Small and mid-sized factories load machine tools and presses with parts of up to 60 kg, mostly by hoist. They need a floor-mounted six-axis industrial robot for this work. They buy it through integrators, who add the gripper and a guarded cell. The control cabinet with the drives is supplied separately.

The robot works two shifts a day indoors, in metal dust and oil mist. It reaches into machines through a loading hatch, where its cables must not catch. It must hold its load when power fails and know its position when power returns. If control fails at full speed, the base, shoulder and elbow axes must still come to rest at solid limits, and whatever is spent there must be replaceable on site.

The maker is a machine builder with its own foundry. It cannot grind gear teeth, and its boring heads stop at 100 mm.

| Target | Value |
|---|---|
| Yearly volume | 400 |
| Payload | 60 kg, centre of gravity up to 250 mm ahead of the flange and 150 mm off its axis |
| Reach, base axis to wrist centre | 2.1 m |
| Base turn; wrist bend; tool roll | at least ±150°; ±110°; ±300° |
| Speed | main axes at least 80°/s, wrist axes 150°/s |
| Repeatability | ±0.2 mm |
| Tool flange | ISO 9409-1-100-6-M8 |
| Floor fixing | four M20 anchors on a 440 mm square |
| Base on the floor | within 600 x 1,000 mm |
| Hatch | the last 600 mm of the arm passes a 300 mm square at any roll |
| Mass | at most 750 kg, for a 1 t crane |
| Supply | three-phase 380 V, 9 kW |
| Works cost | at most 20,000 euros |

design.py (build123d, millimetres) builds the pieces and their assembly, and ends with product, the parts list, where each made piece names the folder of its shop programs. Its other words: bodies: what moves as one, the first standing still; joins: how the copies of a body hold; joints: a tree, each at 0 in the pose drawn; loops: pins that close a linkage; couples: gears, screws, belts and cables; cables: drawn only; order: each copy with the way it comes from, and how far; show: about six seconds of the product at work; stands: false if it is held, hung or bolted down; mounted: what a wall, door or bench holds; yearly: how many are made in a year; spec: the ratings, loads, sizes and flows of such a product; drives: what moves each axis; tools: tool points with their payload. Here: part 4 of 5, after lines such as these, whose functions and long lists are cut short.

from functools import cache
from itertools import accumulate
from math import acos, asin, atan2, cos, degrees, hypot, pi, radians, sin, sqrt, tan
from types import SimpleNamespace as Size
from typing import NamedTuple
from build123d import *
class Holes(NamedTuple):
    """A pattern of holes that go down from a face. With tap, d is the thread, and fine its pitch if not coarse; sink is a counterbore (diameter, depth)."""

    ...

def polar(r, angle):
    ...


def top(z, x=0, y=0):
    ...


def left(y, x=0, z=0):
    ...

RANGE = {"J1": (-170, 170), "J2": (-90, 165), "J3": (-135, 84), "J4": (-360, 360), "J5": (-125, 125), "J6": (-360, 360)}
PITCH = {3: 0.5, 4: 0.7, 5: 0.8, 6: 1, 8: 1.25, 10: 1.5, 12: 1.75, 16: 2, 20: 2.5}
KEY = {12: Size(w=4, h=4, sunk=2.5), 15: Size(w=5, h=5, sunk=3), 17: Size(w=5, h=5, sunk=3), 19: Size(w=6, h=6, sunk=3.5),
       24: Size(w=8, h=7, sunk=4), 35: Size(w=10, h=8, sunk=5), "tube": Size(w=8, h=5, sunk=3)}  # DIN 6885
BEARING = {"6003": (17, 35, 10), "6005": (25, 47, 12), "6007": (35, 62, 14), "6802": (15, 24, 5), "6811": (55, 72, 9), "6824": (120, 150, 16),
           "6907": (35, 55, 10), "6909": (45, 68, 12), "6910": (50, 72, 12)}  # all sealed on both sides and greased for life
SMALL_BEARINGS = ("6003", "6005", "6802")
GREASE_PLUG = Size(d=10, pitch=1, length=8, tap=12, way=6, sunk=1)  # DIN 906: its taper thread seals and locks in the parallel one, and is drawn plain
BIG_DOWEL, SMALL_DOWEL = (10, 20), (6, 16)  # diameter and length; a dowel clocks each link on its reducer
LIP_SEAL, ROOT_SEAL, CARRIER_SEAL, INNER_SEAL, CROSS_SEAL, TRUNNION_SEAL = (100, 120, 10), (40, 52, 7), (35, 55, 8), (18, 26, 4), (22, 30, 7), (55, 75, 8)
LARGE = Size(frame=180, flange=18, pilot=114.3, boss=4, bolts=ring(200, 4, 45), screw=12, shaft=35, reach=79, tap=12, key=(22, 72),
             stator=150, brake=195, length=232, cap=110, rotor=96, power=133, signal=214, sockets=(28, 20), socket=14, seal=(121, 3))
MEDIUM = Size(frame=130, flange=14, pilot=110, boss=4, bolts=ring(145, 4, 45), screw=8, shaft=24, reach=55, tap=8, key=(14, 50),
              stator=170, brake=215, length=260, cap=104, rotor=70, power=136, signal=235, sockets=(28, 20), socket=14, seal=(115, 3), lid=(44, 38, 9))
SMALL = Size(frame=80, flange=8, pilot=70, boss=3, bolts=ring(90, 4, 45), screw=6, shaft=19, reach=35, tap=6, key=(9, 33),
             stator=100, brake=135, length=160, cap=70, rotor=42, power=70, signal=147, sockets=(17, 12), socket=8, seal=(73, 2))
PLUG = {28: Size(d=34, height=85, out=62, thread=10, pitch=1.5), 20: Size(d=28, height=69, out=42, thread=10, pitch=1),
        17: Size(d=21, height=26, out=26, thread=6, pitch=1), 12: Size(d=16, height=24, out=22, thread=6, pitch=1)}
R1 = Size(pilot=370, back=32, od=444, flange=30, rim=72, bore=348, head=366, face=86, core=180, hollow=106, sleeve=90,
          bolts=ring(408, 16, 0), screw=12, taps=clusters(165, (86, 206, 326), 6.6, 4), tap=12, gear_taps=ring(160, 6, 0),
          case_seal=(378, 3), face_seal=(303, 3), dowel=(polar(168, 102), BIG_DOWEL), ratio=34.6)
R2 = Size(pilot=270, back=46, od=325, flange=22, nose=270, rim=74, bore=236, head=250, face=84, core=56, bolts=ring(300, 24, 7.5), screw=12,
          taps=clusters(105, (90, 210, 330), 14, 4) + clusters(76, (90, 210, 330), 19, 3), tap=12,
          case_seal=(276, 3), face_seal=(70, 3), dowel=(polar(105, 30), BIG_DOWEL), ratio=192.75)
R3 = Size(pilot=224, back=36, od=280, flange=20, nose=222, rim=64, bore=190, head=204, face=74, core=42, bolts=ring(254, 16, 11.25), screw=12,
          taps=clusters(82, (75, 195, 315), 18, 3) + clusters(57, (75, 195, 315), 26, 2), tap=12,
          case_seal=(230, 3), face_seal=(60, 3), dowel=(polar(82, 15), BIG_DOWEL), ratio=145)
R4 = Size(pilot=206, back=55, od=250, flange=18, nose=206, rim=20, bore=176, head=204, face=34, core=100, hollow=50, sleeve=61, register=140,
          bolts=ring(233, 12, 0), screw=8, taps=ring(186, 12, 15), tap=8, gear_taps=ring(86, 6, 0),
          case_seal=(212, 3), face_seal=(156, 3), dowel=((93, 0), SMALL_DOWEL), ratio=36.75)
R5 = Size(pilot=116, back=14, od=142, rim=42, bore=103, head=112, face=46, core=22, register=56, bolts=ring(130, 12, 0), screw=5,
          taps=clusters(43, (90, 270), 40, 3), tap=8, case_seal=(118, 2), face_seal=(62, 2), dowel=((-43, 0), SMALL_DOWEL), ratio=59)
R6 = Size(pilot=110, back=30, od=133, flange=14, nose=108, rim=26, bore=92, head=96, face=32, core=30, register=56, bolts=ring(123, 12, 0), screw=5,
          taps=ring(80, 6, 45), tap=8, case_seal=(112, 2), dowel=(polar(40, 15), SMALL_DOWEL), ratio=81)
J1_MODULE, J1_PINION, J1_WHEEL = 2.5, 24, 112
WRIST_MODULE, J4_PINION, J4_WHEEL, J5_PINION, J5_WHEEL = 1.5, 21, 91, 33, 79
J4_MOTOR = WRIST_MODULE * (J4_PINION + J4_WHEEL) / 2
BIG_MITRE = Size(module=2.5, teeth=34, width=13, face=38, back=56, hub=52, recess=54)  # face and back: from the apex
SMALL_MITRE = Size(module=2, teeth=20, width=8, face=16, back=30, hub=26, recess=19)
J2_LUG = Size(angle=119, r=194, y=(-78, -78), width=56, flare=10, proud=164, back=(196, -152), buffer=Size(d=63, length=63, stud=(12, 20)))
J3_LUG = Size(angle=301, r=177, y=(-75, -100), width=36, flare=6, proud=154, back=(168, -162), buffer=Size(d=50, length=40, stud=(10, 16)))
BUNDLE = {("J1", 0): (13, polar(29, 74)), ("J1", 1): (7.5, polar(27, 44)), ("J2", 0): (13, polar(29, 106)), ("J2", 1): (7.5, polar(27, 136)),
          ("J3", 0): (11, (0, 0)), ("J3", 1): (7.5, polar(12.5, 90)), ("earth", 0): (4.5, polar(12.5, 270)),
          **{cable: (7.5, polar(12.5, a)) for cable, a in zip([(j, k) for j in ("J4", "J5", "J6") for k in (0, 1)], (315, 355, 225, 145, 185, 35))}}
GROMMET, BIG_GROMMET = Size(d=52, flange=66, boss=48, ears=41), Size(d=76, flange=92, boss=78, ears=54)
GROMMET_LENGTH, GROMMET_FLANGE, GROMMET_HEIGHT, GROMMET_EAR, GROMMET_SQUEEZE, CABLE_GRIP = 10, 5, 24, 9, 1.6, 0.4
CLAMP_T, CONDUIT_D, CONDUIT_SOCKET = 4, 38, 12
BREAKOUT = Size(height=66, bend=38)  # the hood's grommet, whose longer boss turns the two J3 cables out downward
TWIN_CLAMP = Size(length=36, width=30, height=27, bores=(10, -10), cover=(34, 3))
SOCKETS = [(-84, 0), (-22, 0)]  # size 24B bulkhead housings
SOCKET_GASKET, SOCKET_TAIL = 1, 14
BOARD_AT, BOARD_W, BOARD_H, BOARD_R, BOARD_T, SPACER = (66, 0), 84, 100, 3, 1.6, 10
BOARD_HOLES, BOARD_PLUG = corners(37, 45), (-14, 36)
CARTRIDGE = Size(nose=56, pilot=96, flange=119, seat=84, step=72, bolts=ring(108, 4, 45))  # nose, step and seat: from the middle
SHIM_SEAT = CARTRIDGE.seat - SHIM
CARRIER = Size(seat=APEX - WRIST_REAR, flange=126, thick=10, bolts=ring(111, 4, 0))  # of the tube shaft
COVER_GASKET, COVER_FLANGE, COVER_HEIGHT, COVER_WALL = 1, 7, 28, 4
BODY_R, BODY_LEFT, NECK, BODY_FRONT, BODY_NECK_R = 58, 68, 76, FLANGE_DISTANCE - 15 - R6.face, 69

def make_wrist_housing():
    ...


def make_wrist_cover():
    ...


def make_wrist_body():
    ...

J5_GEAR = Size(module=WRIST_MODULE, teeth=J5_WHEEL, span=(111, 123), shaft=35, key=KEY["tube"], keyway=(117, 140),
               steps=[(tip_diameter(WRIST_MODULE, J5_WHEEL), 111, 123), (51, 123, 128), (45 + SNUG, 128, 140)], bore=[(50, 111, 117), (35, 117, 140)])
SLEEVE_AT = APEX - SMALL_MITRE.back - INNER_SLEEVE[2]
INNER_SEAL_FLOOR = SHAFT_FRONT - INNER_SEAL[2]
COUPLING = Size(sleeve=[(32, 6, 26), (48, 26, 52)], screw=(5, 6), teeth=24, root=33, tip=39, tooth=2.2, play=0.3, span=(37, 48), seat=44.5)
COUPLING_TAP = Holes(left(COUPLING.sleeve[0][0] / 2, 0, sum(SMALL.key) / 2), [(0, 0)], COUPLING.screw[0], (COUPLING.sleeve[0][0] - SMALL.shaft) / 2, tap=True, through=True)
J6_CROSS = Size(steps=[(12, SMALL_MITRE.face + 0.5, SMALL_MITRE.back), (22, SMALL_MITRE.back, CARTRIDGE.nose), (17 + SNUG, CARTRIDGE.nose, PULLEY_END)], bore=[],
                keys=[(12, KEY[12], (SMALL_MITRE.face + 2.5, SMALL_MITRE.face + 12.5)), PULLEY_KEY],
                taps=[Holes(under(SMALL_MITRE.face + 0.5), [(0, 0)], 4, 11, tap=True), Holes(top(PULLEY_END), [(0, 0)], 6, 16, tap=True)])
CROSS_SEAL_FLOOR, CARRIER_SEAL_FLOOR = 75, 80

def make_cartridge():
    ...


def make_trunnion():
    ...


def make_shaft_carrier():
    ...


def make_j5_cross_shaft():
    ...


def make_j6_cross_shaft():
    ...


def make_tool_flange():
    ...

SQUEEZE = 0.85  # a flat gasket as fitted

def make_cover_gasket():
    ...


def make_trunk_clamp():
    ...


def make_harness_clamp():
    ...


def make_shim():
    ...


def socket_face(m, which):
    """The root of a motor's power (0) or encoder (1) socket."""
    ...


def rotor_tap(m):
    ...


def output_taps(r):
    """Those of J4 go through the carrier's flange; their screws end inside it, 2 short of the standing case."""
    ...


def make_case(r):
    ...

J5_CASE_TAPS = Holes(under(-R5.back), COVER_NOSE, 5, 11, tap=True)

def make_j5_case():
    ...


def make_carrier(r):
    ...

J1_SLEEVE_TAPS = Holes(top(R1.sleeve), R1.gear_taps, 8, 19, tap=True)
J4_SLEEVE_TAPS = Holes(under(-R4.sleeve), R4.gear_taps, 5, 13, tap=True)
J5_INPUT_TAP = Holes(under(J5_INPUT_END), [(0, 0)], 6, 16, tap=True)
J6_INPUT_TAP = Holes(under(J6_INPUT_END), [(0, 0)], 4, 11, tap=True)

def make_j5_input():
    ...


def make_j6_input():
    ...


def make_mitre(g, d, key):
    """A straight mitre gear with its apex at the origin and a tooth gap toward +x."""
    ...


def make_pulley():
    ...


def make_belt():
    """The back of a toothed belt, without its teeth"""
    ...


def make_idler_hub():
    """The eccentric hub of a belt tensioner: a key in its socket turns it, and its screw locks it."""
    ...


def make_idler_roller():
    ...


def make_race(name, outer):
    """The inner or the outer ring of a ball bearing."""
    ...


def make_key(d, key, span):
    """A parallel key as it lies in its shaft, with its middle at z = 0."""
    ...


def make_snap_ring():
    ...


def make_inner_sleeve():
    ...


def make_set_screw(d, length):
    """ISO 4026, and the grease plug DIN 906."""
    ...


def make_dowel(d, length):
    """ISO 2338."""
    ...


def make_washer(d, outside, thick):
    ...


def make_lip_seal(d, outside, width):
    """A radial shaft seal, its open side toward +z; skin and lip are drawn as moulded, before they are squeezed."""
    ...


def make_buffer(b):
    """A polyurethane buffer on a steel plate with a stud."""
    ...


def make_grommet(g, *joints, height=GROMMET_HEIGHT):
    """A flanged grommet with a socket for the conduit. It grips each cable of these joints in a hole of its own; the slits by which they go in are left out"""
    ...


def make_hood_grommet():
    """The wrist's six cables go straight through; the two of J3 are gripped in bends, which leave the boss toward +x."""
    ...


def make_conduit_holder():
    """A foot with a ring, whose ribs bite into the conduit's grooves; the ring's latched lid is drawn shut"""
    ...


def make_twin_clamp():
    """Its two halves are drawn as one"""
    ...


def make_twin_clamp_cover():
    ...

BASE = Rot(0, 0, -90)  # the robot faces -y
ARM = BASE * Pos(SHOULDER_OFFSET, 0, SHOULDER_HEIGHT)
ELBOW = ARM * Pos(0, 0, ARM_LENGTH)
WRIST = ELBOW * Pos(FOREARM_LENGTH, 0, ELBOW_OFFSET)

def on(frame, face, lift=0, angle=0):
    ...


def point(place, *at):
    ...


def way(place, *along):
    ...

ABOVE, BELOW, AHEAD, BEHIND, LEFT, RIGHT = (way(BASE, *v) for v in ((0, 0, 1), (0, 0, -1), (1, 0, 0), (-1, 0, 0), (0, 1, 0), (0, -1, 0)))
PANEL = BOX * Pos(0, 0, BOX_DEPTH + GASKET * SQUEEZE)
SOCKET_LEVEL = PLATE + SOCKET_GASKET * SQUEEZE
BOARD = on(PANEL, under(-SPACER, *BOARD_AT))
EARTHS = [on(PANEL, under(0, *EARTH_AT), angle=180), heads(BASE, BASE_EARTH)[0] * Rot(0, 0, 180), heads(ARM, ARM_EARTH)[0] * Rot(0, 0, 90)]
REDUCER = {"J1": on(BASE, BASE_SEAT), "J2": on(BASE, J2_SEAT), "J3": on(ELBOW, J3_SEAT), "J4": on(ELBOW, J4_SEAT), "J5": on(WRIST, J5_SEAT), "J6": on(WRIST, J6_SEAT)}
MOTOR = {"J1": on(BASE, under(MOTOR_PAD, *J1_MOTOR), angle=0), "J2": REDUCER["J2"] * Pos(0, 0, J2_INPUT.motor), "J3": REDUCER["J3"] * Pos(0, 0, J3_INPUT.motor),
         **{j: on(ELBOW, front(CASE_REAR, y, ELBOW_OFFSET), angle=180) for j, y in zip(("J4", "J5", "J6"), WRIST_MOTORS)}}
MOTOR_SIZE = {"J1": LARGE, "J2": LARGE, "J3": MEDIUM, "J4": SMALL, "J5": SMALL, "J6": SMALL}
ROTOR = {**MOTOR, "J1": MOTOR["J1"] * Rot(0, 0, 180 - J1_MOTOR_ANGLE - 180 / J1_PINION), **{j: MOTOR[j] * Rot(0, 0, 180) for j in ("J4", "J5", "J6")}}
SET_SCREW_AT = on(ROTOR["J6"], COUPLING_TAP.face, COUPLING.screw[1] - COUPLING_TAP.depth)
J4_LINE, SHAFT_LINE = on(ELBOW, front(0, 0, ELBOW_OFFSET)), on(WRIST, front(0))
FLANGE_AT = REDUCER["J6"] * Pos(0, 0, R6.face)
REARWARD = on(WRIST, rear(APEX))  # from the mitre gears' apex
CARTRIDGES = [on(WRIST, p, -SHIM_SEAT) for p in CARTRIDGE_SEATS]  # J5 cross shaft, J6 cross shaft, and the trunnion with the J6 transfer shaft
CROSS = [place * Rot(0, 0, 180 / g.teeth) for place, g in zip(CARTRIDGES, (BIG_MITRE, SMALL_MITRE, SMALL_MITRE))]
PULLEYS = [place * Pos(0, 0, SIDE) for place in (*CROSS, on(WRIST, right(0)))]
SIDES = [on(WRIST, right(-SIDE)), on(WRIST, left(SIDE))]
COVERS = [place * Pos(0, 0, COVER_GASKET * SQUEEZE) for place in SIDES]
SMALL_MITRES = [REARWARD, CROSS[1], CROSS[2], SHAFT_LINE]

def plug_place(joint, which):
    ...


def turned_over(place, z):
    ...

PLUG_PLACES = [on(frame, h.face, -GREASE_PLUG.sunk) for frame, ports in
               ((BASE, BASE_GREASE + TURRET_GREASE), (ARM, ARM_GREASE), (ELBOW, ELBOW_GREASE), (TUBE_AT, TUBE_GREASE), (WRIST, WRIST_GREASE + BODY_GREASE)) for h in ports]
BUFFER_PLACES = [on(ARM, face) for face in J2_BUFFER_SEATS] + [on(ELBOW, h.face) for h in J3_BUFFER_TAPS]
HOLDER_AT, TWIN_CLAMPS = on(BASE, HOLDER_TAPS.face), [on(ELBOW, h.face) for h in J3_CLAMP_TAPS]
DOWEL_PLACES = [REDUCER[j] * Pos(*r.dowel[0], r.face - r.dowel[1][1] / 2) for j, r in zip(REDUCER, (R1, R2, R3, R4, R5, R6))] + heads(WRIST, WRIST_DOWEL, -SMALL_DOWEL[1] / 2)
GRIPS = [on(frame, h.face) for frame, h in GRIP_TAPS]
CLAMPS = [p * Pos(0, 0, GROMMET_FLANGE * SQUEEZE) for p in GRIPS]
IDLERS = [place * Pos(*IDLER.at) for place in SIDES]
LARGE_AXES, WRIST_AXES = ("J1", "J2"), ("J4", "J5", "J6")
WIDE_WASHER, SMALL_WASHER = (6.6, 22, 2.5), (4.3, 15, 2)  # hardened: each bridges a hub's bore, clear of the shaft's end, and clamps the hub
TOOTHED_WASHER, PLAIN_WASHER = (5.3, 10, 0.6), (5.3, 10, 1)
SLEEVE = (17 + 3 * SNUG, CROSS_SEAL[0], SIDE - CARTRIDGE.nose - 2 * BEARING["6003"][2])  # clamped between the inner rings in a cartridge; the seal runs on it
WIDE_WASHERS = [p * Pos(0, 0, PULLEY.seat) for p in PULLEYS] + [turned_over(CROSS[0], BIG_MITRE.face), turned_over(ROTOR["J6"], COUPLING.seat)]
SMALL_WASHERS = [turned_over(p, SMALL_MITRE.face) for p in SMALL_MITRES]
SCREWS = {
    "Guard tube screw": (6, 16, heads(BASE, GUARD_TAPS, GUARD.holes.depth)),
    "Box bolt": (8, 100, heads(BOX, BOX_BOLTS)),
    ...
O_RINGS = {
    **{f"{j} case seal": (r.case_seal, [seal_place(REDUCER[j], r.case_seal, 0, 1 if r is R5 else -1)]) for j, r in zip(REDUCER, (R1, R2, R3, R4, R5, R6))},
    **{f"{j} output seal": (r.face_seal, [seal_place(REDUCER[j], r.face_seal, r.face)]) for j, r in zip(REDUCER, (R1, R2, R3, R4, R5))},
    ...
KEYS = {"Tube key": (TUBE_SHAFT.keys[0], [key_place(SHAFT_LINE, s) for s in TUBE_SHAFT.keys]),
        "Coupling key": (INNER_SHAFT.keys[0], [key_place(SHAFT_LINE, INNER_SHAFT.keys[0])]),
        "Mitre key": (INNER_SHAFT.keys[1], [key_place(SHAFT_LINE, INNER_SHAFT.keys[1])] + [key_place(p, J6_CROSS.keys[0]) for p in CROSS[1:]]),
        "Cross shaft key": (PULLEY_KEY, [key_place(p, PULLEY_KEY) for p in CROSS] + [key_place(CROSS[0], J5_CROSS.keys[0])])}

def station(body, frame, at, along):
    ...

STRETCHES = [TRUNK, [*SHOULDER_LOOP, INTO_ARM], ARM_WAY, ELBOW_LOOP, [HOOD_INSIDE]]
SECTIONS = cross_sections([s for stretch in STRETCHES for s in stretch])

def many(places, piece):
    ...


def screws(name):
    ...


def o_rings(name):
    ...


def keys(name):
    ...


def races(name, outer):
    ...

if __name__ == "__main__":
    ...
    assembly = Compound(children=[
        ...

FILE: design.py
        SHAFT_LINE * Pos(0, 0, SLEEVE_AT + 0.05) * make_snap_ring(),  # Snap ring-1
        SHAFT_LINE * Pos(0, 0, SLEEVE_AT) * make_inner_sleeve(),  # Inner sleeve-1
        SHAFT_LINE * Pos(0, 0, INNER_SEAL_FLOOR) * make_lip_seal(*INNER_SEAL),  # Inner seal-1
        WRIST * make_wrist_housing(),  # Wrist housing-1
        REARWARD * make_shaft_carrier(),  # Shaft carrier-1
        turned_over(REARWARD, CARRIER_SEAL_FLOOR) * make_lip_seal(*CARRIER_SEAL),  # Carrier seal-1
        *many(CARTRIDGES[:2], make_cartridge()),  # Cartridge
        CARTRIDGES[2] * make_trunnion(),  # Trunnion-1
        turned_over(CARTRIDGES[2], BODY_LEFT) * make_lip_seal(*TRUNNION_SEAL),  # Trunnion seal-1
        *many([p * Pos(0, 0, SHIM_SEAT) for p in CARTRIDGES], make_shim()),  # Shim
        *many([turned_over(p, CROSS_SEAL_FLOOR) for p in CARTRIDGES], make_lip_seal(*CROSS_SEAL)),  # Cross shaft seal
        CROSS[0] * make_j5_cross_shaft(),  # J5 cross shaft-1
        *many(CROSS[1:], make_j6_cross_shaft()),  # J6 cross shaft
        REARWARD * make_mitre(BIG_MITRE, 35, KEY["tube"]),  # Tube mitre-1
        CROSS[0] * make_mitre(BIG_MITRE, 17, KEY[17]),  # J5 mitre-1
        *many(SMALL_MITRES, make_mitre(SMALL_MITRE, 12, KEY[12])),  # J6 mitre
        *many(PULLEYS, make_pulley()),  # Pulley
        *many(SIDES, make_belt()),  # Belt
        *many(IDLERS, make_idler_hub()),  # Idler hub
        *many(IDLERS, make_idler_roller()),  # Idler roller
        *many([p * Pos(0, 0, CARTRIDGE.nose + BEARING["6003"][2]) for p in CARTRIDGES], make_washer(*SLEEVE)),  # Spacer sleeve
        *many(WIDE_WASHERS, make_washer(*WIDE_WASHER)),  # End washer
        *many(SMALL_WASHERS, make_washer(*SMALL_WASHER)),  # Mitre washer
        *many([p * Pos(0, 0, -COVER_GASKET * (1 + SQUEEZE) / 2) for p in COVERS], make_cover_gasket()),  # Cover gasket
        *many(COVERS, make_wrist_cover()),  # Wrist cover
        REDUCER["J5"] * make_j5_case(),  # J5 case-1
        REDUCER["J5"] * make_carrier(R5),  # J5 carrier-1
        REDUCER["J5"] * make_j5_input(),  # J5 input-1
        WRIST * make_wrist_body(),  # Wrist body-1
        REDUCER["J6"] * make_case(R6),  # J6 case-1
        REDUCER["J6"] * make_carrier(R6),  # J6 carrier-1
        REDUCER["J6"] * make_j6_input(),  # J6 input-1
        FLANGE_AT * make_tool_flange(),  # Tool flange-1
        *many(PLUG_PLACES, make_set_screw(GREASE_PLUG.d, GREASE_PLUG.length)),  # Grease plug

        *many(BUFFER_PLACES[:2], make_buffer(J2_LUG.buffer)),  # Shoulder buffer
        *many(BUFFER_PLACES[2:], make_buffer(J3_LUG.buffer)),  # Elbow buffer
        *many(DOWEL_PLACES[:3], make_dowel(*BIG_DOWEL)),  # Large dowel
        *many(DOWEL_PLACES[3:], make_dowel(*SMALL_DOWEL)),  # Small dowel
        *many(GRIPS[:2], make_grommet(BIG_GROMMET, "earth", *RANGE)),  # Trunk grommet
        GRIPS[2] * make_grommet(GROMMET, "earth", "J3", *WRIST_AXES),  # Shoulder grommet-1
        GRIPS[3] * make_grommet(GROMMET, "J3", *WRIST_AXES),  # Elbow grommet-1
        GRIPS[4] * make_hood_grommet(),  # Hood grommet-1
        *many(CLAMPS[:2], make_trunk_clamp()),  # Trunk clamp
        *many(CLAMPS[2:], make_harness_clamp()),  # Harness clamp
        HOLDER_AT * make_conduit_holder(),  # Conduit holder-1
        *many(TWIN_CLAMPS, make_twin_clamp()),  # Twin clamp
        *many([p * Pos(0, 0, TWIN_CLAMP.height) for p in TWIN_CLAMPS], make_twin_clamp_cover()),  # Twin clamp cover
        *races("6811", False),  # 6811 inner ring
        *races("6811", True),  # 6811 outer ring
        *races("6907", False),  # 6907 inner ring
        *races("6907", True),  # 6907 outer ring
        *races("6824", False),  # 6824 inner ring
        *races("6824", True),  # 6824 outer ring
        *races("6909", False),  # 6909 inner ring
        *races("6909", True),  # 6909 outer ring
        *races("6007", False),  # 6007 inner ring
        *races("6007", True),  # 6007 outer ring
        *races("6802", False),  # 6802 inner ring
        *races("6802", True),  # 6802 outer ring
        *races("6003", False),  # 6003 inner ring
        *races("6003", True),  # 6003 outer ring
        *races("6910", False),  # 6910 inner ring
        *races("6910", True),  # 6910 outer ring
        *races("6005", False),  # 6005 inner ring
        *races("6005", True),  # 6005 outer ring
        *keys("Tube key"),  # Tube key
        *keys("Coupling key"),  # Coupling key
        *keys("Mitre key"),  # Mitre key
        *keys("Cross shaft key"),  # Cross shaft key
        *o_rings("J1 case seal"),  # J1 case seal
        *o_rings("J2 case seal"),  # J2 case seal
        *o_rings("J3 case seal"),  # J3 case seal
        *o_rings("J4 case seal"),  # J4 case seal
        *o_rings("J5 case seal"),  # J5 case seal
        *o_rings("J6 case seal"),  # J6 case seal
        *o_rings("J1 output seal"),  # J1 output seal
        *o_rings("J2 output seal"),  # J2 output seal
        *o_rings("J3 output seal"),  # J3 output seal
        *o_rings("J4 output seal"),  # J4 output seal
        *o_rings("J5 output seal"),  # J5 output seal
        *o_rings("Large motor seal"),  # Large motor seal
        *o_rings("J3 motor seal"),  # J3 motor seal
        *o_rings("Wrist motor seal"),  # Wrist motor seal
        *o_rings("Guard tube seal"),  # Guard tube seal
        *o_rings("Pilot seal"),  # Pilot seal
        *screws("Guard tube screw"),  # Guard tube screw
        *screws("Box bolt"),  # Box bolt
        *screws("Plate screw"),  # Plate screw
        *screws("Connector screw"),  # Connector screw
        *screws("Board screw"),  # Board screw
        *screws("Earth screw"),  # Earth screw
        *screws("J1 case screw"),  # J1 case screw
        *screws("Centre gear screw"),  # Centre gear screw
        *screws("Turret screw"),  # Turret screw
        *screws("Clamp screw"),  # Clamp screw
        *screws("Bracket screw"),  # Bracket screw
        *screws("Holder screw"),  # Holder screw
        *screws("Twin clamp screw"),  # Twin clamp screw
        *screws("J1 motor screw"),  # J1 motor screw
        *screws("J2 motor screw"),  # J2 motor screw
        *screws("Large shaft screw"),  # Large shaft screw
        *screws("J2 case screw"),  # J2 case screw
        *screws("Shoulder screw"),  # Shoulder screw
        *screws("Elbow screw"),  # Elbow screw
        *screws("J3 case screw"),  # J3 case screw
        *screws("J3 motor screw"),  # J3 motor screw
        *screws("J3 shaft screw"),  # J3 shaft screw
        *screws("J4 case screw"),  # J4 case screw
        *screws("J4 wheel screw"),  # J4 wheel screw
        *screws("J4 shaft screw"),  # J4 shaft screw
        *screws("J5 shaft screw"),  # J5 shaft screw
        *screws("Wrist motor screw"),  # Wrist motor screw
        *screws("Hood screw"),  # Hood screw
        *screws("Forearm screw"),  # Forearm screw
        *screws("Wrist screw"),  # Wrist screw
        *screws("Carrier screw"),  # Carrier screw
        *screws("Cartridge screw"),  # Cartridge screw
        *screws("J5 case screw"),  # J5 case screw
        *screws("J5 output screw"),  # J5 output screw
        *screws("J6 case screw"),  # J6 case screw
        *screws("Flange screw"),  # Flange screw
        *screws("End screw"),  # End screw
        *screws("Mitre screw"),  # Mitre screw
        *screws("Idler screw"),  # Idler screw
        *screws("Cover screw"),  # Cover screw
    ])


# ---------------------------------------------------------------- the product
def copies(name, *numbers):
    """Copies by their numbers; with none, all of a kind of screw, seal or key."""
    numbers = numbers or range(1, len({**SCREWS, **O_RINGS, **KEYS}[name][-1]) + 1)
    return [f"{name}-{n}" for n in numbers]


def every(*names):
    return [c for name in names for c in copies(name)]


def one(*names):
    return [f"{name}-1" for name in names]


def bearing(name, *numbers):
    return copies(f"{name} inner ring", *numbers) + copies(f"{name} outer ring", *numbers)


MOTOR_NAME = {"J1": ("Large", 1), "J2": ("Large", 2), "J3": ("J3", 1), "J4": ("Wrist", 1), "J5": ("Wrist", 2), "J6": ("Wrist", 3)}


def motor(joint, *parts):
    kind, n = MOTOR_NAME[joint]
    return [f"{kind} {part}-{n}" for part in parts or ("stator", "brake", "encoder")]


def reducer(joint):
    return one(f"{joint} case", f"{joint} carrier", f"{joint} input")


WHITE, BLACK, STEEL = "#e9e9e4 paint", "black paint", "steel"


def made(material, finish, *names):
    return {name: {"folder": name.lower().replace(" ", "_"), "material": material, "finish": finish} for name in names}


def tapped(*patterns):
    """The threads of a bought piece."""
    return [{"male": False, "d": h.d, "pitch": h.pitch, "from": point(h.face.location, x, y, 0), "to": point(h.face.location, x, y, -h.depth)} for h in patterns for x, y in h.spots]


def bought(name, finish, material, grams, threads=(), **more):
    return {"bought": name, "finish": finish, "material": material, "grams": grams, **({"threads": list(threads)} if threads else {}), **more}


def socket_thread(m, which):
    face, size = socket_face(m, which).location, m.sockets[which]
    return [{"male": True, "d": size, "pitch": PLUG[size].pitch, "from": point(face, 0, 0, m.socket), "to": point(face, 0, 0, 1)}]


def motor_pieces(kind, m, name, *grams):
    return {f"{kind} stator": bought(name, BLACK, "aluminium", grams[0], socket_thread(m, 0)), f"{kind} rotor": bought(name, STEEL, "steel", grams[1], tapped(rotor_tap(m))),
            f"{kind} brake": bought(name, BLACK, "steel", grams[2]), f"{kind} encoder": bought(name, BLACK, "aluminium", grams[3], socket_thread(m, 1))}


def reducer_pieces(joint, name, *parts):
    return {f"{joint} {part}": bought(name, "polished steel", "hardened steel", grams, tapped(*taps)) for part, (grams, *taps) in zip(("case", "carrier", "input"), parts)}


def stud(d, length, pitch=0):
    return [{"male": True, "d": d, "pitch": pitch or PITCH[d], "from": [0, 0, 0], "to": [0, 0, -length]}]


def buffer_piece(b, grams):
    return bought(f"polyurethane stud buffer {b.d}x{b.length}, M{b.stud[0]}, 95 Shore A", "#d8d8d2 plastic", "TPU", grams, stud(*b.stud))


def seal_piece(size, grams):
    return bought("radial shaft seal {}x{}x{} FKM".format(*size), "black rubber", "rubber FKM", grams)


def plug_piece(size, name, grams):
    p = PLUG[size]
    return bought(name, "black plastic", "zinc", grams, [{"male": False, "d": size, "pitch": p.pitch, "from": [0, 0, 0], "to": [0, 0, p.thread]}])


PIECES = {
    **made("ductile iron", WHITE, "Base", "Turret", "Lower arm"),
    **made("aluminium A356", WHITE, "Connector box", "Elbow housing", "Motor hood", "Forearm tube", "Wrist housing", "Wrist cover", "Wrist body"),
    **made("case-hardening steel 16MnCr5", STEEL, "J1 pinion", "J4 pinion", "J5 pinion", "Centre gear", "J4 wheel", "J5 wheel"),
    **made("alloy steel 42CrMo4", STEEL, "Tube shaft", "Inner shaft", "J5 cross shaft", "J6 cross shaft"),
    **made("aluminium 6061-T6", "aluminium", "Cartridge", "Shaft carrier"),
    **made("aluminium 6061-T6", "dark grey anodised aluminium", "Trunnion"),
    **made("structural steel S355", "blackened steel", "Guard tube", "Stop pin"),
    **made("steel C45", "nickel", "Tool flange"),
    **made("mild steel S235", "zinc steel", "Connector plate", "Harness bracket", "Trunk clamp", "Harness clamp"),
    **made("stainless steel 304", STEEL, "Shim"),
    **made("rubber NBR", "black rubber", "Box gasket", "Cover gasket"),
    **made("FR4", "green plastic", "Battery board"),
    **motor_pieces("Large", LARGE, "AC servo motor 400 V 5.5 kW, 35 N m at 1500 rpm, 3000 rpm at most, 180 flange, with shaft seal, thermal protector, 24 V brake and absolute encoder", 14500, 6500, 4500, 600),
    **motor_pieces("J3", MEDIUM, "AC servo motor 400 V 3 kW, 14.3 N m at 2000 rpm, 3000 rpm at most, 130 flange, with shaft seal, thermal protector, 24 V brake and absolute encoder", 7800, 3300, 2200, 500),
    **motor_pieces("Wrist", SMALL, "AC servo motor 400 V 1 kW, 3.18 N m at 3000 rpm, 6000 rpm at most, 80 flange, with shaft seal, thermal protector, 24 V brake and absolute encoder", 1800, 800, 750, 150),
    **reducer_pieces("J1", "hollow cycloidal reducer, size 320C, 3136 N m, with main bearings and output seal", (31000,), (41000, output_taps(R1)), (7500, J1_SLEEVE_TAPS)),
    **reducer_pieces("J2", "cycloidal reducer, size 500N, 192.75:1, 4900 N m, with main bearings and output seal", (17000,), (39000, output_taps(R2)), (1200,)),
    **reducer_pieces("J3", "cycloidal reducer, size 160E, 145:1, 1568 N m, with main bearings and output seal", (9000,), (16800, output_taps(R3)), (600,)),
    **reducer_pieces("J4", "hollow cycloidal reducer, size 100C, 980 N m, with main bearings and output seal", (6700,), (10800, output_taps(R4)), (2000, J4_SLEEVE_TAPS)),
    **reducer_pieces("J5", "sealed cycloidal reducer with input shaft, size 15, 59:1, 417 N m, with main bearings", (1700, J5_CASE_TAPS), (3200,), (200, J5_INPUT_TAP)),
    **reducer_pieces("J6", "sealed cycloidal reducer with input shaft, size 25N, 81:1, 245 N m, with main bearings", (1400,), (2300, output_taps(R6)), (450, J6_INPUT_TAP)),
    "Tube mitre": bought("hardened mitre gear, module 2.5, 34 teeth, bore 35 with keyway", STEEL, "hardened steel", 470),
    "J5 mitre": bought("hardened mitre gear, module 2.5, 34 teeth, bore 17 with keyway", STEEL, "hardened steel", 570),
    "J6 mitre": bought("hardened mitre gear, module 2, 20 teeth, bore 12 with keyway", STEEL, "hardened steel", 75),
    "Pulley": bought("timing pulley 32-5MGT-15, bore 17 with keyway", "blackened steel", "steel", 220),
    "Belt": bought("timing belt 800-5MGT-15", "black rubber", "rubber CR", 50),
    **{f"Idler {part}": bought("eccentric belt tensioner 34x17 with sealed bearing, throw 6", STEEL, "steel", grams) for part, grams in (("hub", 55), ("roller", 45))},
    "Spacer sleeve": bought("hardened and ground inner ring IR 17x22x16, for seals", STEEL, "bearing steel", 19),
    **{f"Coupling {part}": bought("curved-tooth gear coupling size 19, bores 19 and 15 with keyways, 32 N m", "blackened steel", "steel", grams, threads)
       for part, grams, threads in (("sleeve", 270, tapped(COUPLING_TAP)), ("hub", 75, ()))},
    "Coupling screw": {"bought": "ISO4026 M{}x{}".format(*COUPLING.screw), "finish": "blackened steel"},
    "Large dowel": {"bought": "ISO2338 {}x{}".format(*BIG_DOWEL)},
    "Small dowel": {"bought": "ISO2338 {}x{}".format(*SMALL_DOWEL)},
    "Circlip": bought("circlip DIN 471 35x1.5", "blackened steel", "spring steel", 4, flexible=True),
    "Snap ring": bought("snap ring for bores SB 24, 24x1", "blackened steel", "spring steel", 1, flexible=True),
    "Inner sleeve": bought("hardened and ground inner ring IR 15x18x16, for seals", STEEL, "bearing steel", 10),
    "End washer": bought("hardened washer {}x{}x{}, 45 HRC".format(*WIDE_WASHER), "blackened steel", "hardened steel", 7),
    "Mitre washer": bought("hardened washer {}x{}x{}, 45 HRC".format(*SMALL_WASHER), "blackened steel", "hardened steel", 2.5),
    "Toothed washer": bought("toothed lock washer DIN 6798 A 5.3", "zinc steel", "spring steel", 0.3),
    "Earth washer": {"bought": "ISO7089 M5"},
    "Earth lug": bought("ring cable lug M5, 6 mm2", "tin", "copper", 3),
    "Lip seal": seal_piece(LIP_SEAL, 55),
    "Root seal": seal_piece(ROOT_SEAL, 12),
    "Carrier seal": seal_piece(CARRIER_SEAL, 18),
    "Inner seal": seal_piece(INNER_SEAL, 3),
    "Cross shaft seal": seal_piece(CROSS_SEAL, 4),
    "Trunnion seal": seal_piece(TRUNNION_SEAL, 26),
    "Shoulder buffer": buffer_piece(J2_LUG.buffer, 320),
    "Elbow buffer": buffer_piece(J3_LUG.buffer, 135),
    "Trunk grommet": bought("slit flanged grommet 76 with strain relief for thirteen cables", "black rubber", "rubber EPDM", 150),
    "Shoulder grommet": bought("slit flanged grommet 52 with strain relief for nine cables and a conduit", "black rubber", "rubber EPDM", 62),
    "Elbow grommet": bought("slit flanged grommet 52 with strain relief for eight cables and a conduit", "black rubber", "rubber EPDM", 62),
    "Hood grommet": bought("slit flanged breakout grommet 52 with strain relief for six cables straight, two angled, and a conduit", "black rubber", "rubber EPDM", 135),
    "Conduit holder": bought("holder with latched lid for corrugated conduit 38", "aluminium", "aluminium", 65),
    "Twin clamp": bought("twin clamp DIN 3015-3 size 1, for cables 11 and 7.5", "black plastic", "PA6", 20),
    "Twin clamp cover": bought("cover plate DIN 3015-3 size 1", "zinc steel", "steel", 23),
    "Heavy connector": bought("heavy-duty connector, size 24B bulkhead housing with keyed modular insert, 500 V, contacts to 70 A, IP65", "grey paint", "aluminium", 420),
    "Connector gasket": bought("flat gasket for a size 24B bulkhead housing", "black rubber", "rubber NBR", 2.5),
    "Power plug": plug_piece(28, "keyed angled motor plug M28, 630 V 45 A with brake pair", 190),
    "Encoder plug": plug_piece(20, "keyed angled encoder plug M20, 10 poles", 90),
    "Wrist power plug": plug_piece(17, "keyed angled motor plug M17, 7 poles, 630 V 14 A with brake pair", 48),
    "Wrist encoder plug": plug_piece(12, "keyed angled encoder plug M12, 8 poles", 22),
    "Board spacer": bought("hexagon spacer M3x10, male and female", "brass", "brass", 2,
                           tapped(Holes(top(SPACER), [(0, 0)], 3, 7)) + stud(3, 5)),
    "Grease plug": bought("taper-thread sealing plug DIN 906 M10x1, with thread sealant", "blackened steel", "steel", 3.5, stud(GREASE_PLUG.d, GREASE_PLUG.length, GREASE_PLUG.pitch)),
    **{f"{name} {part} ring": {"bought": f"BEARING {name}"} if name in SMALL_BEARINGS else
       bought("deep-groove ball bearing {} {}x{}x{}".format(name, *size) + ", clearance C3" * (name == "6909"), STEEL, "bearing steel", round(make_race(name, part == "outer").volume * 0.0058))
       for name, size in BEARING.items() for part in ("inner", "outer")},
    **{name: bought(f"parallel key DIN 6885 A {k.w}x{k.h}x{round(span[1] - span[0])}", STEEL, "steel", round(make_key(d, k, span).volume * 0.00785, 1))
       for name, ((d, k, span), places) in KEYS.items()},
    **{name: {"bought": "ORING {}x{}".format(*size), "material": "rubber NBR"} for name, (size, places) in O_RINGS.items()},
    **{name: {"bought": f"ISO4762 M{d}x{length}", "finish": "blackened steel" if "Cover" in name else "zinc steel"} for name, (d, length, places) in SCREWS.items()},
}

BODIES = {
    "base": [],
    "turret": one("Turret", "J1 carrier", "Lip seal", "Harness bracket", "Conduit holder", "J2 case", "6824 outer ring", "6811 outer ring", "Large dowel") + motor("J1") + motor("J2")
    + every("Turret screw", "Bracket screw", "Holder screw", "J1 motor screw", "J2 motor screw", "J2 case screw", "J1 output seal", "J2 case seal", "Large motor seal")
    + copies("Power plug", 1, 2) + copies("Encoder plug", 1, 2) + ["Trunk grommet-2", "Trunk clamp-2"] + copies("Clamp screw", 3, 4) + copies("Grease plug", 2, 3),
    "lower arm": one("Lower arm", "J2 carrier", "J3 carrier", "Shoulder grommet", "Elbow grommet") + copies("Harness clamp", 1, 2) + copies("Clamp screw", 5, 6, 7, 8)
    + copies("Shoulder buffer", 1, 2) + copies("Large dowel", 2, 3) + copies("Grease plug", 4, 5)
    + [f"{name}-3" for name in ("Toothed washer", "Earth lug", "Earth washer", "Earth screw")] + every("Shoulder screw", "Elbow screw", "J2 output seal", "J3 output seal"),
    "elbow": one("Elbow housing", "J3 case", "J4 case", "Motor hood", "Hood grommet") + [c for j in ("J3", *WRIST_AXES) for c in motor(j)]
    + every("J3 case screw", "J3 motor screw", "J4 case screw", "Wrist motor screw", "Hood screw", "J3 case seal", "J4 case seal", "J3 motor seal", "Wrist motor seal")
    + ["Power plug-3", "Encoder plug-3", "Harness clamp-3"] + copies("Clamp screw", 9, 10) + copies("Wrist power plug", 1, 2, 3) + copies("Wrist encoder plug", 1, 2, 3)
    + copies("6907 outer ring", 1, 2) + copies("Grease plug", 6, 7) + [c for name in ("Elbow buffer", "Twin clamp", "Twin clamp cover", "Twin clamp screw") for c in copies(name, 1, 2)],
    "forearm": one("Forearm tube", "J4 carrier", "Root seal", "Wrist housing", "Shaft carrier", "Carrier seal", "J5 case", "Trunnion") + copies("Belt", 1, 2) + copies("Cartridge", 1, 2)
    + [c for name in ("Shim", "Cross shaft seal") for c in copies(name, 1, 2, 3)]
    + copies("Wrist cover", 1, 2) + copies("Cover gasket", 1, 2) + copies("6007 outer ring", 1, 2) + copies("6003 outer ring", *range(1, 7)) + one("6910 inner ring")
    + every("Forearm screw", "Wrist screw", "Carrier screw", "Cartridge screw", "J5 case screw", "Cover screw", "J4 output seal", "J5 case seal", "Pilot seal", "Idler screw")
    + copies("Idler hub", 1, 2) + copies("Grease plug", 8, 9, 10) + copies("Small dowel", 1, 4),
    "wrist": one("Wrist body", "J5 carrier", "J6 case", "Trunnion seal", "6910 outer ring", "6005 outer ring") + every("J5 output screw", "J6 case screw", "J5 output seal", "J6 case seal")
    + copies("Grease plug", 11, 12) + ["Small dowel-2"],
    "flange": one("Tool flange", "J6 carrier") + every("Flange screw") + ["Small dowel-3"],
    "J1 input": one("J1 input", "Centre gear", "6824 inner ring") + every("Centre gear screw"),
    "J1 rotor": motor("J1", "rotor") + one("J1 pinion", "Large shaft screw", "6811 inner ring"),
    "J2 rotor": motor("J2", "rotor") + ["J2 input-1", "Large shaft screw-2"],
    "J3 rotor": motor("J3", "rotor") + one("J3 input", "J3 shaft screw"),
    "J4 input": one("J4 input", "J4 wheel", "6909 outer ring") + every("J4 wheel screw"),
    "J4 rotor": motor("J4", "rotor") + one("J4 pinion", "J4 shaft screw", "6907 inner ring"),
    "J5 input": ["J5 input-1", "Pulley-4", "End washer-4", "End screw-4"],
    "J5 cross shaft": one("J5 cross shaft", "J5 mitre", "Pulley", "Spacer sleeve") + copies("End washer", 1, 5) + copies("End screw", 1, 5) + copies("Cross shaft key", 1, 4) + copies("6003 inner ring", 1, 2),
    "J5 tube shaft": one("Tube shaft", "Tube mitre", "Snap ring", "Inner seal") + copies("Circlip", 1, 2) + every("Tube key") + copies("6007 inner ring", 1, 2) + copies("6802 outer ring", 1, 2),
    "J5 wheel": one("J5 wheel", "6909 inner ring"),
    "J5 rotor": motor("J5", "rotor") + one("J5 pinion", "J5 shaft screw") + ["6907 inner ring-2"],
    "J6 input": ["J6 input-1", "J6 mitre-4", "Mitre washer-4", "Mitre screw-4", "6005 inner ring-1"],
    "J6 transfer mitre": ["J6 mitre-3"],
    **{name: [f"J6 cross shaft-{n - 1}"] + [f"{kind}-{n}" for kind in ("Mitre washer", "Mitre screw", "Mitre key", "Pulley", "End washer", "End screw", "Cross shaft key", "Spacer sleeve")]
       + copies("6003 inner ring", 2 * n - 1, 2 * n) + mitre for name, n, mitre in (("J6 transfer shaft", 3, []), ("J6 cross shaft", 2, ["J6 mitre-2"]))},
    "J5 idler": ["Idler roller-1"],
    "J6 idler": ["Idler roller-2"],
    "J6 inner shaft": one("Inner shaft", "Inner sleeve", "Coupling hub", "Coupling key", "J6 mitre", "Mitre washer", "Mitre screw", "Mitre key") + ["End washer-6", "End screw-6"] + copies("6802 inner ring", 1, 2),
    "J6 rotor": motor("J6", "rotor") + one("Coupling sleeve", "Coupling screw"),
}


def hinge(name, parent, place, moves=None, sign=1, **more):
    return {"name": name, "type": "hinge", "on": parent, "moves": moves or name, "at": point(place), "axis": way(place, 0, 0, sign), **({"range": list(RANGE[name])} if moves else {}), **more}


JOINTS = [
    hinge("J1", "base", REDUCER["J1"], "turret"), hinge("J2", "turret", REDUCER["J2"], "lower arm", -1), hinge("J3", "lower arm", REDUCER["J3"], "elbow", -1),
    hinge("J4", "elbow", REDUCER["J4"], "forearm"), hinge("J5", "forearm", on(WRIST, left(0)), "wrist"),
    hinge("J6", "wrist", REDUCER["J6"], "flange", after={j: 0 for j in RANGE if j != "J6"}),  # its drive passes J4 and J5, which their own motors hold
    hinge("J1 input", "turret", REDUCER["J1"]), hinge("J1 rotor", "turret", MOTOR["J1"], sign=-1),
    hinge("J2 rotor", "turret", MOTOR["J2"], sign=-1), hinge("J3 rotor", "elbow", MOTOR["J3"], sign=-1),
    hinge("J4 input", "elbow", REDUCER["J4"]), hinge("J4 rotor", "elbow", MOTOR["J4"]),
    hinge("J5 input", "forearm", PULLEYS[3]), hinge("J5 cross shaft", "forearm", PULLEYS[0]),
    hinge("J5 tube shaft", "forearm", REARWARD * Pos(0, 0, CARRIER.seat)), hinge("J5 wheel", "elbow", J4_LINE * Pos(0, 0, J5_GEAR.span[1]), sign=-1), hinge("J5 rotor", "elbow", MOTOR["J5"], sign=-1),
    hinge("J5 idler", "forearm", IDLERS[0]), hinge("J6 idler", "forearm", IDLERS[1]), hinge("J6 input", "wrist", REDUCER["J6"]), hinge("J6 cross shaft", "forearm", PULLEYS[1]),
    hinge("J6 transfer mitre", "wrist", CROSS[2] * Pos(0, 0, SMALL_MITRE.back)), hinge("J6 transfer shaft", "forearm", PULLEYS[2]),
    hinge("J6 inner shaft", "forearm", REARWARD * Pos(0, 0, CARRIER.seat)), hinge("J6 rotor", "elbow", MOTOR["J6"], sign=-1),
]


def couple(follows, drive, ratio, a, b, **more):
    return {"follows": follows, "drive": drive, **({"ratio": ratio} if ratio else {}), "between": [a, b], **more}


COUPLES = [
    *[couple(follower, j, ratio, f"{j} input-1", f"{j} carrier-1", unit=True) for j, follower, ratio in
      (("J1", "J1 input", R1.ratio), ("J2", "J2 rotor", R2.ratio), ("J3", "J3 rotor", R3.ratio), ("J4", "J4 input", R4.ratio), ("J5", "J5 input", R5.ratio), ("J6", "J6 input", R6.ratio))],
    couple("J1 rotor", "J1 input", -J1_WHEEL / J1_PINION, "J1 pinion-1", "Centre gear-1"),
    couple("J4 rotor", "J4 input", -J4_WHEEL / J4_PINION, "J4 pinion-1", "J4 wheel-1"),
    couple("J5 cross shaft", "J5 input", None, "Pulley-1", "Pulley-4", belt="Belt-1"),
    couple("J5 tube shaft", "J5 cross shaft", -1, "Tube mitre-1", "J5 mitre-1"),
    couple("J5 rotor", "J5 wheel", -J5_WHEEL / J5_PINION, "J5 pinion-1", "J5 wheel-1"),
    couple("J6 transfer mitre", "J6 input", -1, "J6 mitre-3", "J6 mitre-4"),
    couple("J6 cross shaft", "J6 transfer shaft", None, "Pulley-2", "Pulley-3", belt="Belt-2"),
    couple("J5 idler", "J5 input", None, "Idler roller-1", "Pulley-4", belt="Belt-1", crossed=True),
    couple("J6 idler", "J6 transfer shaft", None, "Idler roller-2", "Pulley-3", belt="Belt-2", crossed=True),
    couple("J6 inner shaft", "J6 cross shaft", -1, "J6 mitre-1", "J6 mitre-2"),
]

# So the J5 and J6 motors turn with J4 too, and the J6 motor makes one turn for each turn of J5; the controller adds these shares.
LOOPS = [{"between": between, "at": point(place, r, 0, 0), "axis": way(place)} for between, place, r in (
    (["J5 wheel", "J5 tube shaft"], KEYS["Tube key"][1][0], J5_GEAR.shaft / 2),
    (["J6 transfer mitre", "J6 transfer shaft"], KEYS["Mitre key"][1][2], J6_CROSS.keys[0][0] / 2),
    (["J6 rotor", "J6 inner shaft"], ROTOR["J6"] * Pos(0, 0, COUPLING.seat), (COUPLING.root + COUPLING.tip) / 4))]

# Rated and peak torque at the joint in N m, speed in degrees a second. The ratios are 161, 193, 145, 159, 141 and 81;
# a reducer passes 80% and each mitre pair or belt 97%. The peaks are the drives' current limits: 1.7 to 2.6 times a motor's rated torque.
DRIVES = [{"joint": j, "by": motor(j, "stator", "rotor"), "rated": rated, "peak": peak, "speed": speed, "brake": True, **more} for j, rated, peak, speed, more in (
    ("J1", 3100, 7800, 110, {}), ("J2", 4900, 10000, 92, {}), ("J3", 1560, 3900, 120, {}),
    ("J4", 366, 1000, 212, {}), ("J5", 307, 750, 173, {"with": "J4"}), ("J6", 167, 490, 259, {"with": "J5"}))]

CARTRIDGE_NAMES = ["Cartridge-1", "Cartridge-2", "Trunnion-1"]
# One ring of a bearing is pressed and the other slides. Only the 6909 has both pressed, lightly, and so has C3 clearance; a tube through the reducer's bore backs its inner ring.
PRESSED = [
    ("Lip seal-1", "Turret-1"), ("Root seal-1", "Forearm tube-1"), ("Carrier seal-1", "Shaft carrier-1"), ("Inner seal-1", "Tube shaft-1"),
    *zip(copies("Cross shaft seal", 1, 2, 3), CARTRIDGE_NAMES), ("Trunnion seal-1", "Wrist body-1"),
    *zip(copies("Large dowel", 1, 2, 3) + copies("Small dowel", 1, 2, 3, 4), one(*(f"{j} carrier" for j in RANGE), "Wrist housing")),
    ("6824 inner ring-1", "Centre gear-1"), ("6909 inner ring-1", "J5 wheel-1"), ("6909 outer ring-1", "J4 wheel-1"), ("6910 outer ring-1", "Wrist body-1"), ("6005 inner ring-1", "J6 input-1"),
    ("6811 inner ring-1", "J1 pinion-1"), ("6907 inner ring-1", "J4 pinion-1"), ("6907 inner ring-2", "J5 pinion-1"),
    *[(f"{name} inner ring-{n}", seat) for n in (1, 2) for name, seat in (("6007", "Tube shaft-1"), ("6802", "Inner shaft-1"))],
    *[(f"6003 inner ring-{n}", ("J5 cross shaft-1", "J6 cross shaft-1", "J6 cross shaft-2")[(n - 1) // 2]) for n in range(1, 7)],
    ("Tube key-1", "Tube shaft-1"), ("Tube key-2", "Tube shaft-1"), ("Coupling key-1", "Inner shaft-1"),
    *zip(copies("Mitre key"), ("Inner shaft-1", "J6 cross shaft-1", "J6 cross shaft-2")),
    *zip(copies("Cross shaft key"), ("J5 cross shaft-1", "J6 cross shaft-1", "J6 cross shaft-2", "J5 cross shaft-1")),
]
JOINS = [[a, b, "press"] for a, b in PRESSED] + [["Circlip-1", "Tube shaft-1", "snap"], ["Circlip-2", "Tube shaft-1", "snap"], ["Snap ring-1", "Tube shaft-1", "snap"], ["Stop pin-1", "Base-1", "glue"]]

# ---------------------------------------------------------------- order of assembly


def put(names, side=None, travel=None, **more):
    return {"put": [names] if isinstance(names, str) else names, **({"from": side, "travel": travel} if side else {}), **more}


def fasten(name, side, *numbers):
    return put(copies(name, *numbers), side, SCREWS[name][1] + 14)


def slipped_in(name, side):
    """Screws between the two flanges of the forearm tube come in from the side, then along it."""
    line = Axis(point(SHAFT_LINE), AHEAD)
    outward = lambda p: (p - line.position - line.direction * (p - line.position).dot(line.direction)).normalized()
    return [put(screw, path=[[v * (SCREWS[name][1] + 14) for v in side], [round(v * 60, 2) for v in outward(place.position)]]) for screw, place in zip(copies(name), SCREWS[name][2])]


def group(name, steps, side, travel):
    return [{"group": name, "steps": steps}, put("@" + name, side, travel)]


def dowelled(joint, parts, dowel):
    """A reducer gets its dowel on the bench, with an anvil under the carrier, so that its main bearings take none of the force."""
    return [put(parts), put(dowel, way(REDUCER[joint]), 12)]


def plugged(*numbers):
    return [put(f"Grease plug-{n}", way(PLUG_PLACES[n - 1]), 20) for n in numbers]


def buffered(name, places):
    return [put(copy, way(place), 22) for copy, place in zip(copies(name, 1, 2), places)]


def gripped(n, grommet, clamp, *further, boss=GROMMET_HEIGHT):
    """A grommet with its clamp plate and two screws; further moves lead out of a deep room."""
    side = way(GRIPS[n - 1])
    path = [[(boss + 6) * v for v in side], *further]
    return [put(grommet, path=path), put(clamp, path=path), fasten("Clamp screw", side, 2 * n - 1, 2 * n)]


def twin_clamped(n):
    side = way(TWIN_CLAMPS[n - 1])
    return [put(f"Twin clamp-{n}", side, 20), put(f"Twin clamp cover-{n}", side, 10), fasten("Twin clamp screw", side, n)]


def earthed(n, side):
    return [put(f"{name}-{n}", side, 10) for name in ("Toothed washer", "Earth lug", "Earth washer")] + [fasten("Earth screw", side, n)]


def capped(kind, n, side):
    """A washer and its screw on a shaft's end."""
    return [put(f"{kind} washer-{n}", side, 12), fasten(f"{kind} screw", side, n)]


def keyed(name, n):
    return put(f"{name}-{n}", way(KEYS[name][1][n - 1], 1, 0, 0), 8)


def cartridge_steps(n, shaft, gear, key, washer):
    out, inward = way(CARTRIDGES[n - 1]), way(CARTRIDGES[n - 1], 0, 0, -1)
    return group(f"cartridge {n}", [
        put(CARTRIDGE_NAMES[n - 1]), put(f"Shim-{n}", inward, 40), put(f"Pilot seal-{n}", inward, 36), put(f"Cross shaft seal-{n}", inward, 32),
        *group(f"cross shaft {n}", [put(shaft), put(bearing("6003", 2 * n - 1), out, 54), put(f"Spacer sleeve-{n}", out, 44)], inward, 70),
        put(bearing("6003", 2 * n), out, 28), keyed(*key), put(gear, inward, 30), *capped(*washer, inward),
        keyed("Cross shaft key", n)], out, 95) + [fasten("Cartridge screw", out, *range(4 * n - 3, 4 * n + 1))]


def belt_steps(n, side, *pulleys):
    """Both pulleys slide on with their belt, which is then tensioned and covered."""
    return [*group(f"belt {n}", [put(copies("Pulley", *pulleys)), put(f"Belt-{n}", in_place="wound")], side, 20), *[step for k in pulleys for step in capped("End", k, side)],
            put([f"Idler hub-{n}", f"Idler roller-{n}"], side, 24), fasten("Idler screw", side, n),
            put(f"Cover gasket-{n}", side, 30), put(f"Wrist cover-{n}", side, 30), fasten("Cover screw", side, *range(10 * n - 9, 10 * n + 1))]


def motor_steps(joint, seal, side, travel, extra=()):
    """A motor with its O-ring and what sits on its shaft."""
    shaft = way(MOTOR[joint])
    return group(f"{joint} motor", [put(motor(joint) + motor(joint, "rotor")), put(seal, shaft, 100), *extra], side, travel)


def pinion_steps(joint, support, screw, travel):
    """A pinion gets its bearing over the sleeve, and then goes on its motor's shaft."""
    out, back = way(MOTOR[joint]), way(MOTOR[joint], 0, 0, -1)
    return [*group(f"{joint} pinion", [put(f"{joint} pinion-1"), put(support, back, travel + 14)], out, travel), fasten(screw, out, 1)]


def plug_steps(joint, power, encoder):
    return [put([power, encoder], way(plug_place(joint, 0)), 14)]


PANEL_STEPS = [put("Connector plate-1"), put(copies("Connector gasket", 1, 2), BEHIND, 10), put(copies("Heavy connector", 1, 2), BEHIND, 30), fasten("Connector screw", BEHIND),
               put(copies("Board spacer", 1, 2, 3, 4), AHEAD, 12), put("Battery board-1", AHEAD, 20), fasten("Board screw", AHEAD), *earthed(1, AHEAD)]

TURRET_STEPS = [put("Turret-1"), put("Lip seal-1", BELOW, 110), *plugged(2, 3), put("Conduit holder-1", way(HOLDER_AT), 10), fasten("Holder screw", way(HOLDER_AT))]
ARM_STEPS = [put("Lower arm-1"), *plugged(4, 5), *buffered("Shoulder buffer", BUFFER_PLACES[:2]), *earthed(3, RIGHT), *gripped(3, "Shoulder grommet-1", "Harness clamp-1"), *gripped(4, "Elbow grommet-1", "Harness clamp-2")]
J4_STEPS = [*dowelled("J4", reducer("J4"), "Small dowel-1"), put("J4 wheel-1", BEHIND, 20), fasten("J4 wheel screw", BEHIND), put(bearing("6909", 1), BEHIND, 20), put("J5 wheel-1", BEHIND, 20), put("J4 case seal-1", BEHIND, 110)]
ELBOW_STEPS = [
    put("Elbow housing-1"), *plugged(6, 7), *buffered("Elbow buffer", BUFFER_PLACES[2:]), put("J3 case seal-1", RIGHT, 40),
    *group("J3 reducer", dowelled("J3", reducer("J3")[:2], "Large dowel-3"), RIGHT, 110), fasten("J3 case screw", RIGHT),
    *motor_steps("J3", "J3 motor seal-1", LEFT, 230, [put("J3 input-1", RIGHT, 50), fasten("J3 shaft screw", RIGHT)]), fasten("J3 motor screw", LEFT), put("J3 output seal-1", RIGHT, 14),
    *group("J4 reducer", J4_STEPS, AHEAD, 110), fasten("J4 case screw", AHEAD), put("J4 output seal-1", AHEAD, 12)]
J6_STEPS = [*dowelled("J6", reducer("J6"), "Small dowel-3"), put("J6 case seal-1", BEHIND, 120), put(bearing("6005", 1), BEHIND, 55), put("J6 mitre-4", BEHIND, 20), *capped("Mitre", 4, BEHIND)]
BODY_STEPS = [put("Wrist body-1"), *plugged(11, 12), *group("J6 reducer", J6_STEPS, AHEAD, 125), fasten("J6 case screw", AHEAD),
              put("Tool flange-1", AHEAD, 14), fasten("Flange screw", AHEAD), put(bearing("6910", 1), LEFT, 28), put("Trunnion seal-1", LEFT, 14)]
SHAFT_STEPS = [
    put("Shaft carrier-1"), put("Pilot seal-4", AHEAD, 60), put("Carrier seal-1", AHEAD, 30),
    *group("tube shaft", [put("Tube shaft-1"), put(bearing("6007", 2), AHEAD, 100)], BEHIND, 100), put(bearing("6007", 1), AHEAD, 40),
    keyed("Tube key", 2), put("Tube mitre-1", AHEAD, 30), put("Circlip-1", AHEAD, 12),
    *group("inner shaft", [put("Inner shaft-1"), put(bearing("6802", 2), AHEAD, 42)], AHEAD, 570), put(bearing("6802", 1), BEHIND, 25),
    put("Snap ring-1", AHEAD, 34), put("Inner sleeve-1", AHEAD, 34), put("Inner seal-1", AHEAD, 26),
    keyed("Coupling key", 1), keyed("Mitre key", 1), put("J6 mitre-1", AHEAD, 20), *capped("Mitre", 1, AHEAD)]
FOREARM_STEPS = [
    put("Wrist housing-1"), *plugged(9, 10), *group("wrist body", BODY_STEPS, AHEAD, 150),
    *group("J5 reducer", [*dowelled("J5", reducer("J5"), "Small dowel-2"), put(one("J5 case seal", "J5 output seal"), LEFT, 60)], RIGHT, 70), fasten("J5 case screw", RIGHT), fasten("J5 output screw", RIGHT),
    *cartridge_steps(3, "J6 cross shaft-2", "J6 mitre-3", ("Mitre key", 3), ("Mitre", 3)),
    *group("drive shafts", SHAFT_STEPS, BEHIND, 120), fasten("Carrier screw", BEHIND),
    *cartridge_steps(1, "J5 cross shaft-1", "J5 mitre-1", ("Cross shaft key", 4), ("End", 5)), *cartridge_steps(2, "J6 cross shaft-1", "J6 mitre-2", ("Mitre key", 2), ("Mitre", 2)),
    *belt_steps(1, RIGHT, 1, 4), *belt_steps(2, LEFT, 2, 3),
    put("Small dowel-4", BEHIND, 12), put("Forearm tube-1", BEHIND, 490), *slipped_in("Wrist screw", BEHIND), *plugged(8),
    put("Root seal-1", BEHIND, 170), keyed("Tube key", 1)]  # the key goes in behind the seal, so that it never passes the lip
ORDER = [
    put("Base-1"), *plugged(1), *group("guard tube", [put("Guard tube-1"), put("Guard tube seal-1", BELOW, 12)], ABOVE, 140),
    fasten("Guard tube screw", ABOVE), put("Stop pin-1", ABOVE, 125),
    put("J1 case seal-1", ABOVE, 180), *group("J1 reducer", dowelled("J1", reducer("J1"), "Large dowel-1"), ABOVE, 210), fasten("J1 case screw", ABOVE),
    put("Centre gear-1", ABOVE, 90), fasten("Centre gear screw", ABOVE), put(bearing("6824", 1), ABOVE, 50), put("J1 output seal-1", ABOVE, 95),
    *group("turret", TURRET_STEPS, ABOVE, 120), fasten("Turret screw", ABOVE),
    put("Harness bracket-1", ABOVE, 20), fasten("Bracket screw", ABOVE), *gripped(2, "Trunk grommet-2", "Trunk clamp-2"),
    *motor_steps("J1", "Large motor seal-1", ABOVE, 150, pinion_steps("J1", bearing("6811", 1), "Large shaft screw", 70)), fasten("J1 motor screw", ABOVE),
    put("J2 case seal-1", RIGHT, 30), *group("J2 reducer", dowelled("J2", reducer("J2")[:2], "Large dowel-2"), RIGHT, 80), fasten("J2 case screw", RIGHT),
    *motor_steps("J2", "Large motor seal-2", LEFT, 230, [put("J2 input-1", RIGHT, 70), fasten("Large shaft screw", RIGHT, 2)]), fasten("J2 motor screw", LEFT), put("J2 output seal-1", RIGHT, 14),
    *group("lower arm", ARM_STEPS, RIGHT, 80), fasten("Shoulder screw", RIGHT),
    *group("elbow", ELBOW_STEPS, LEFT, 100), fasten("Elbow screw", RIGHT),
    *group("forearm", FOREARM_STEPS, AHEAD, 170), *slipped_in("Forearm screw", AHEAD), put("Circlip-2", BEHIND, 70),
    put("Coupling hub-1", BEHIND, 70), put("End washer-6", BEHIND, 55), put("End screw-6", BEHIND, 70),
    *motor_steps("J4", "Wrist motor seal-1", BEHIND, 105, pinion_steps("J4", bearing("6907", 1), "J4 shaft screw", 35)),
    *motor_steps("J5", "Wrist motor seal-2", BEHIND, 85, pinion_steps("J5", bearing("6907", 2), "J5 shaft screw", 35)),
    *motor_steps("J6", "Wrist motor seal-3", BEHIND, 65, [put("Coupling sleeve-1", AHEAD, 35), put("Coupling screw-1", way(SET_SCREW_AT), 10)]), fasten("Wrist motor screw", BEHIND),
    *[step for n, j in enumerate((*LARGE_AXES, "J3"), 1) for step in plug_steps(j, f"Power plug-{n}", f"Encoder plug-{n}")],
    put(copies("Wrist power plug", 1, 2, 3) + copies("Wrist encoder plug", 1, 2, 3), ABOVE, 12),
    *group("hood", [put("Motor hood-1"), *gripped(5, "Hood grommet-1", "Harness clamp-3", boss=BREAKOUT.height)], BEHIND, 175), fasten("Hood screw", BEHIND),
    *twin_clamped(1), *twin_clamped(2),
    *gripped(1, "Trunk grommet-1", "Trunk clamp-1", [30 * v for v in ABOVE], [110 * v for v in BEHIND]), *earthed(2, BEHIND),
    put("Box gasket-1", BEHIND, 10), put("Connector box-1", BEHIND, 20), fasten("Box bolt", BEHIND), put("Box gasket-2", BEHIND, 10),
    *group("connector plate", PANEL_STEPS, BEHIND, 40), fasten("Plate screw", BEHIND),
]


# ---------------------------------------------------------------- the cables
HALF_TURN = 27  # the radius on which two encoder cables come back to their plugs under the hood
# the way of a motor's power (0) and encoder (1) cable from where it leaves the bundle
BRANCHES = {
    ("J1", 0): [("turret", BASE, (-24, 90, 490), (0, 1, 0.3)), ("turret", BASE, (-24, 184, 520), (0, 1, 0.2))],
    ("J1", 1): [("turret", BASE, (-40, 90, 530), (0, 1, 1))],
    ("J2", 0): [("turret", BASE, (-6, 90, 476), (0, 1, 0))],
    ("J2", 1): [("turret", BASE, (12, 85, 462), (0, 1, 0))],
    **{("J3", k): [*(("elbow", GRIPS[4], (BREAKOUT.bend - r * u, 0, BREAKOUT.height - CONDUIT_SOCKET - r * v), (v, 0, -u)) for u, v in (polar(1, a) for a in (0, 45, 90))),
                   *(("elbow", place, (x, s * TWIN_CLAMP.width / 2, TWIN_CLAMP.height / 2), (0, -1, 0)) for place in TWIN_CLAMPS for s in (1, -1))]
       for k, x in enumerate(TWIN_CLAMP.bores) for r in [BREAKOUT.bend - BUNDLE["J3", k][1][1]]},
    ("earth", 0): [("lower arm", ARM, (-34, -204, 255), (0.2, 0, -1))],
    **{(joint, 1): [("elbow", ELBOW, (u - 73, y + s * (v - HALF_TURN), 276), (-v, s * u, 0)) for u, v in (polar(HALF_TURN, a) for a in (-90, -45, 0, 45))]
       for joint, y, s in (("J4", J4_MOTOR, 1), ("J6", 0, -1))},
}


# Behind the connector plate every cable makes a bow, by which the plate can be drawn back 150 to change the cells: (x, y), way, and share of its fall
SERVICE_BOW, BOW_LENGTH = [((-507, 68), (0, 1), 0.3), ((-457, 118), (1, 0), 0.55), ((-407, 68), (0, -1), 0.8)], 320
STRETCHES_PASSED = {"J1": 1, "J2": 1, "earth": 2, "J3": 4, "J4": 5, "J5": 5, "J6": 5}


def harness_cable(joint, which, contact, last, finish="black rubber"):
    """From a contact of a heavy connector, round the bow and along the bundle, to its last station."""
    d, spot = BUNDLE[joint, which]
    shared = [(body, plane.from_local_coords(spot), plane.z_dir) for body, plane in SECTIONS[:sum(map(len, STRETCHES[:STRETCHES_PASSED[joint]]))]]
    first = station("base", PANEL, (SOCKETS[which][0], contact, SOCKET_LEVEL - SOCKET_TAIL), (0, 0, -1))
    high, low, aside = first[1].Z, shared[0][1].Z, 7 if which else -7
    bend = ((SERVICE_BOW[0][0][0], SOCKETS[which][0] + 48 - aside), (0, 1), 0.12)
    bow = [station("base", BASE, (x - aside * v, y + aside * u, high + (low - high) * share), (u, v, (low - high) / BOW_LENGTH)) for (x, y), (u, v), share in (bend, *SERVICE_BOW)]
    return cable(d, [first, *bow, *shared, *(station(*s) for s in BRANCHES.get((joint, which), ())), last], finish)


def motor_cable(n, joint, which):
    plug = PLUG[MOTOR_SIZE[joint].sockets[which]]
    return harness_cable(joint, which, 16 * n - 44, station("turret" if joint in LARGE_AXES else "elbow", plug_place(joint, which), (plug.out, 0, plug.height), (-1, 0, 0)))


def cable(d, stations, finish="black rubber"):
    return {"d": d, "finish": finish, "through": [[body, [round(v, 2) for v in at], [round(v, 4) for v in along]] for body, at, along, *_ in stations]}


BATTERY_LEADS = [cable(1.6, [station("base", BOARD, (BOARD_PLUG[0] + u, BOARD_PLUG[1], BOARD_T + 7), (0, 0, 1)), station("base", PANEL, (SOCKETS[1][0] + u, -48, SOCKET_LEVEL - SOCKET_TAIL), (0, 0, 1))], colour)
                 for u, colour in ((0, "red plastic"), (2.5, "black plastic"))]
EARTH_D, LUG_END = BUNDLE["earth", 0][0], (19, 0, 3 + TOOTHED_WASHER[2])
EARTH_WAYS = [[(PANEL, (-26, 70, -34), (-1, 0, 0))], [(BASE, (-385, -100, 165), (-1, 0, 0)), (BASE, (-450, 30, 180), (-1, 0, 0)), (BASE, (-510, -112, 130), (0, -0.3, -1))]]
EARTH_WIRES = [cable(EARTH_D, [station("base", lug, LUG_END, (1, 0, 0)), *(station("base", *s) for s in between), station("base", PANEL, (SOCKETS[0][0] + u, 48, SOCKET_LEVEL - SOCKET_TAIL), (0, 0, 1))], "green plastic")
               for lug, between, u in zip(EARTHS, EARTH_WAYS, (10, -10))]
EARTH_WIRES += [harness_cable("earth", 0, 48, station("lower arm", EARTHS[2], LUG_END, (-1, 0, 0)), "green plastic")]
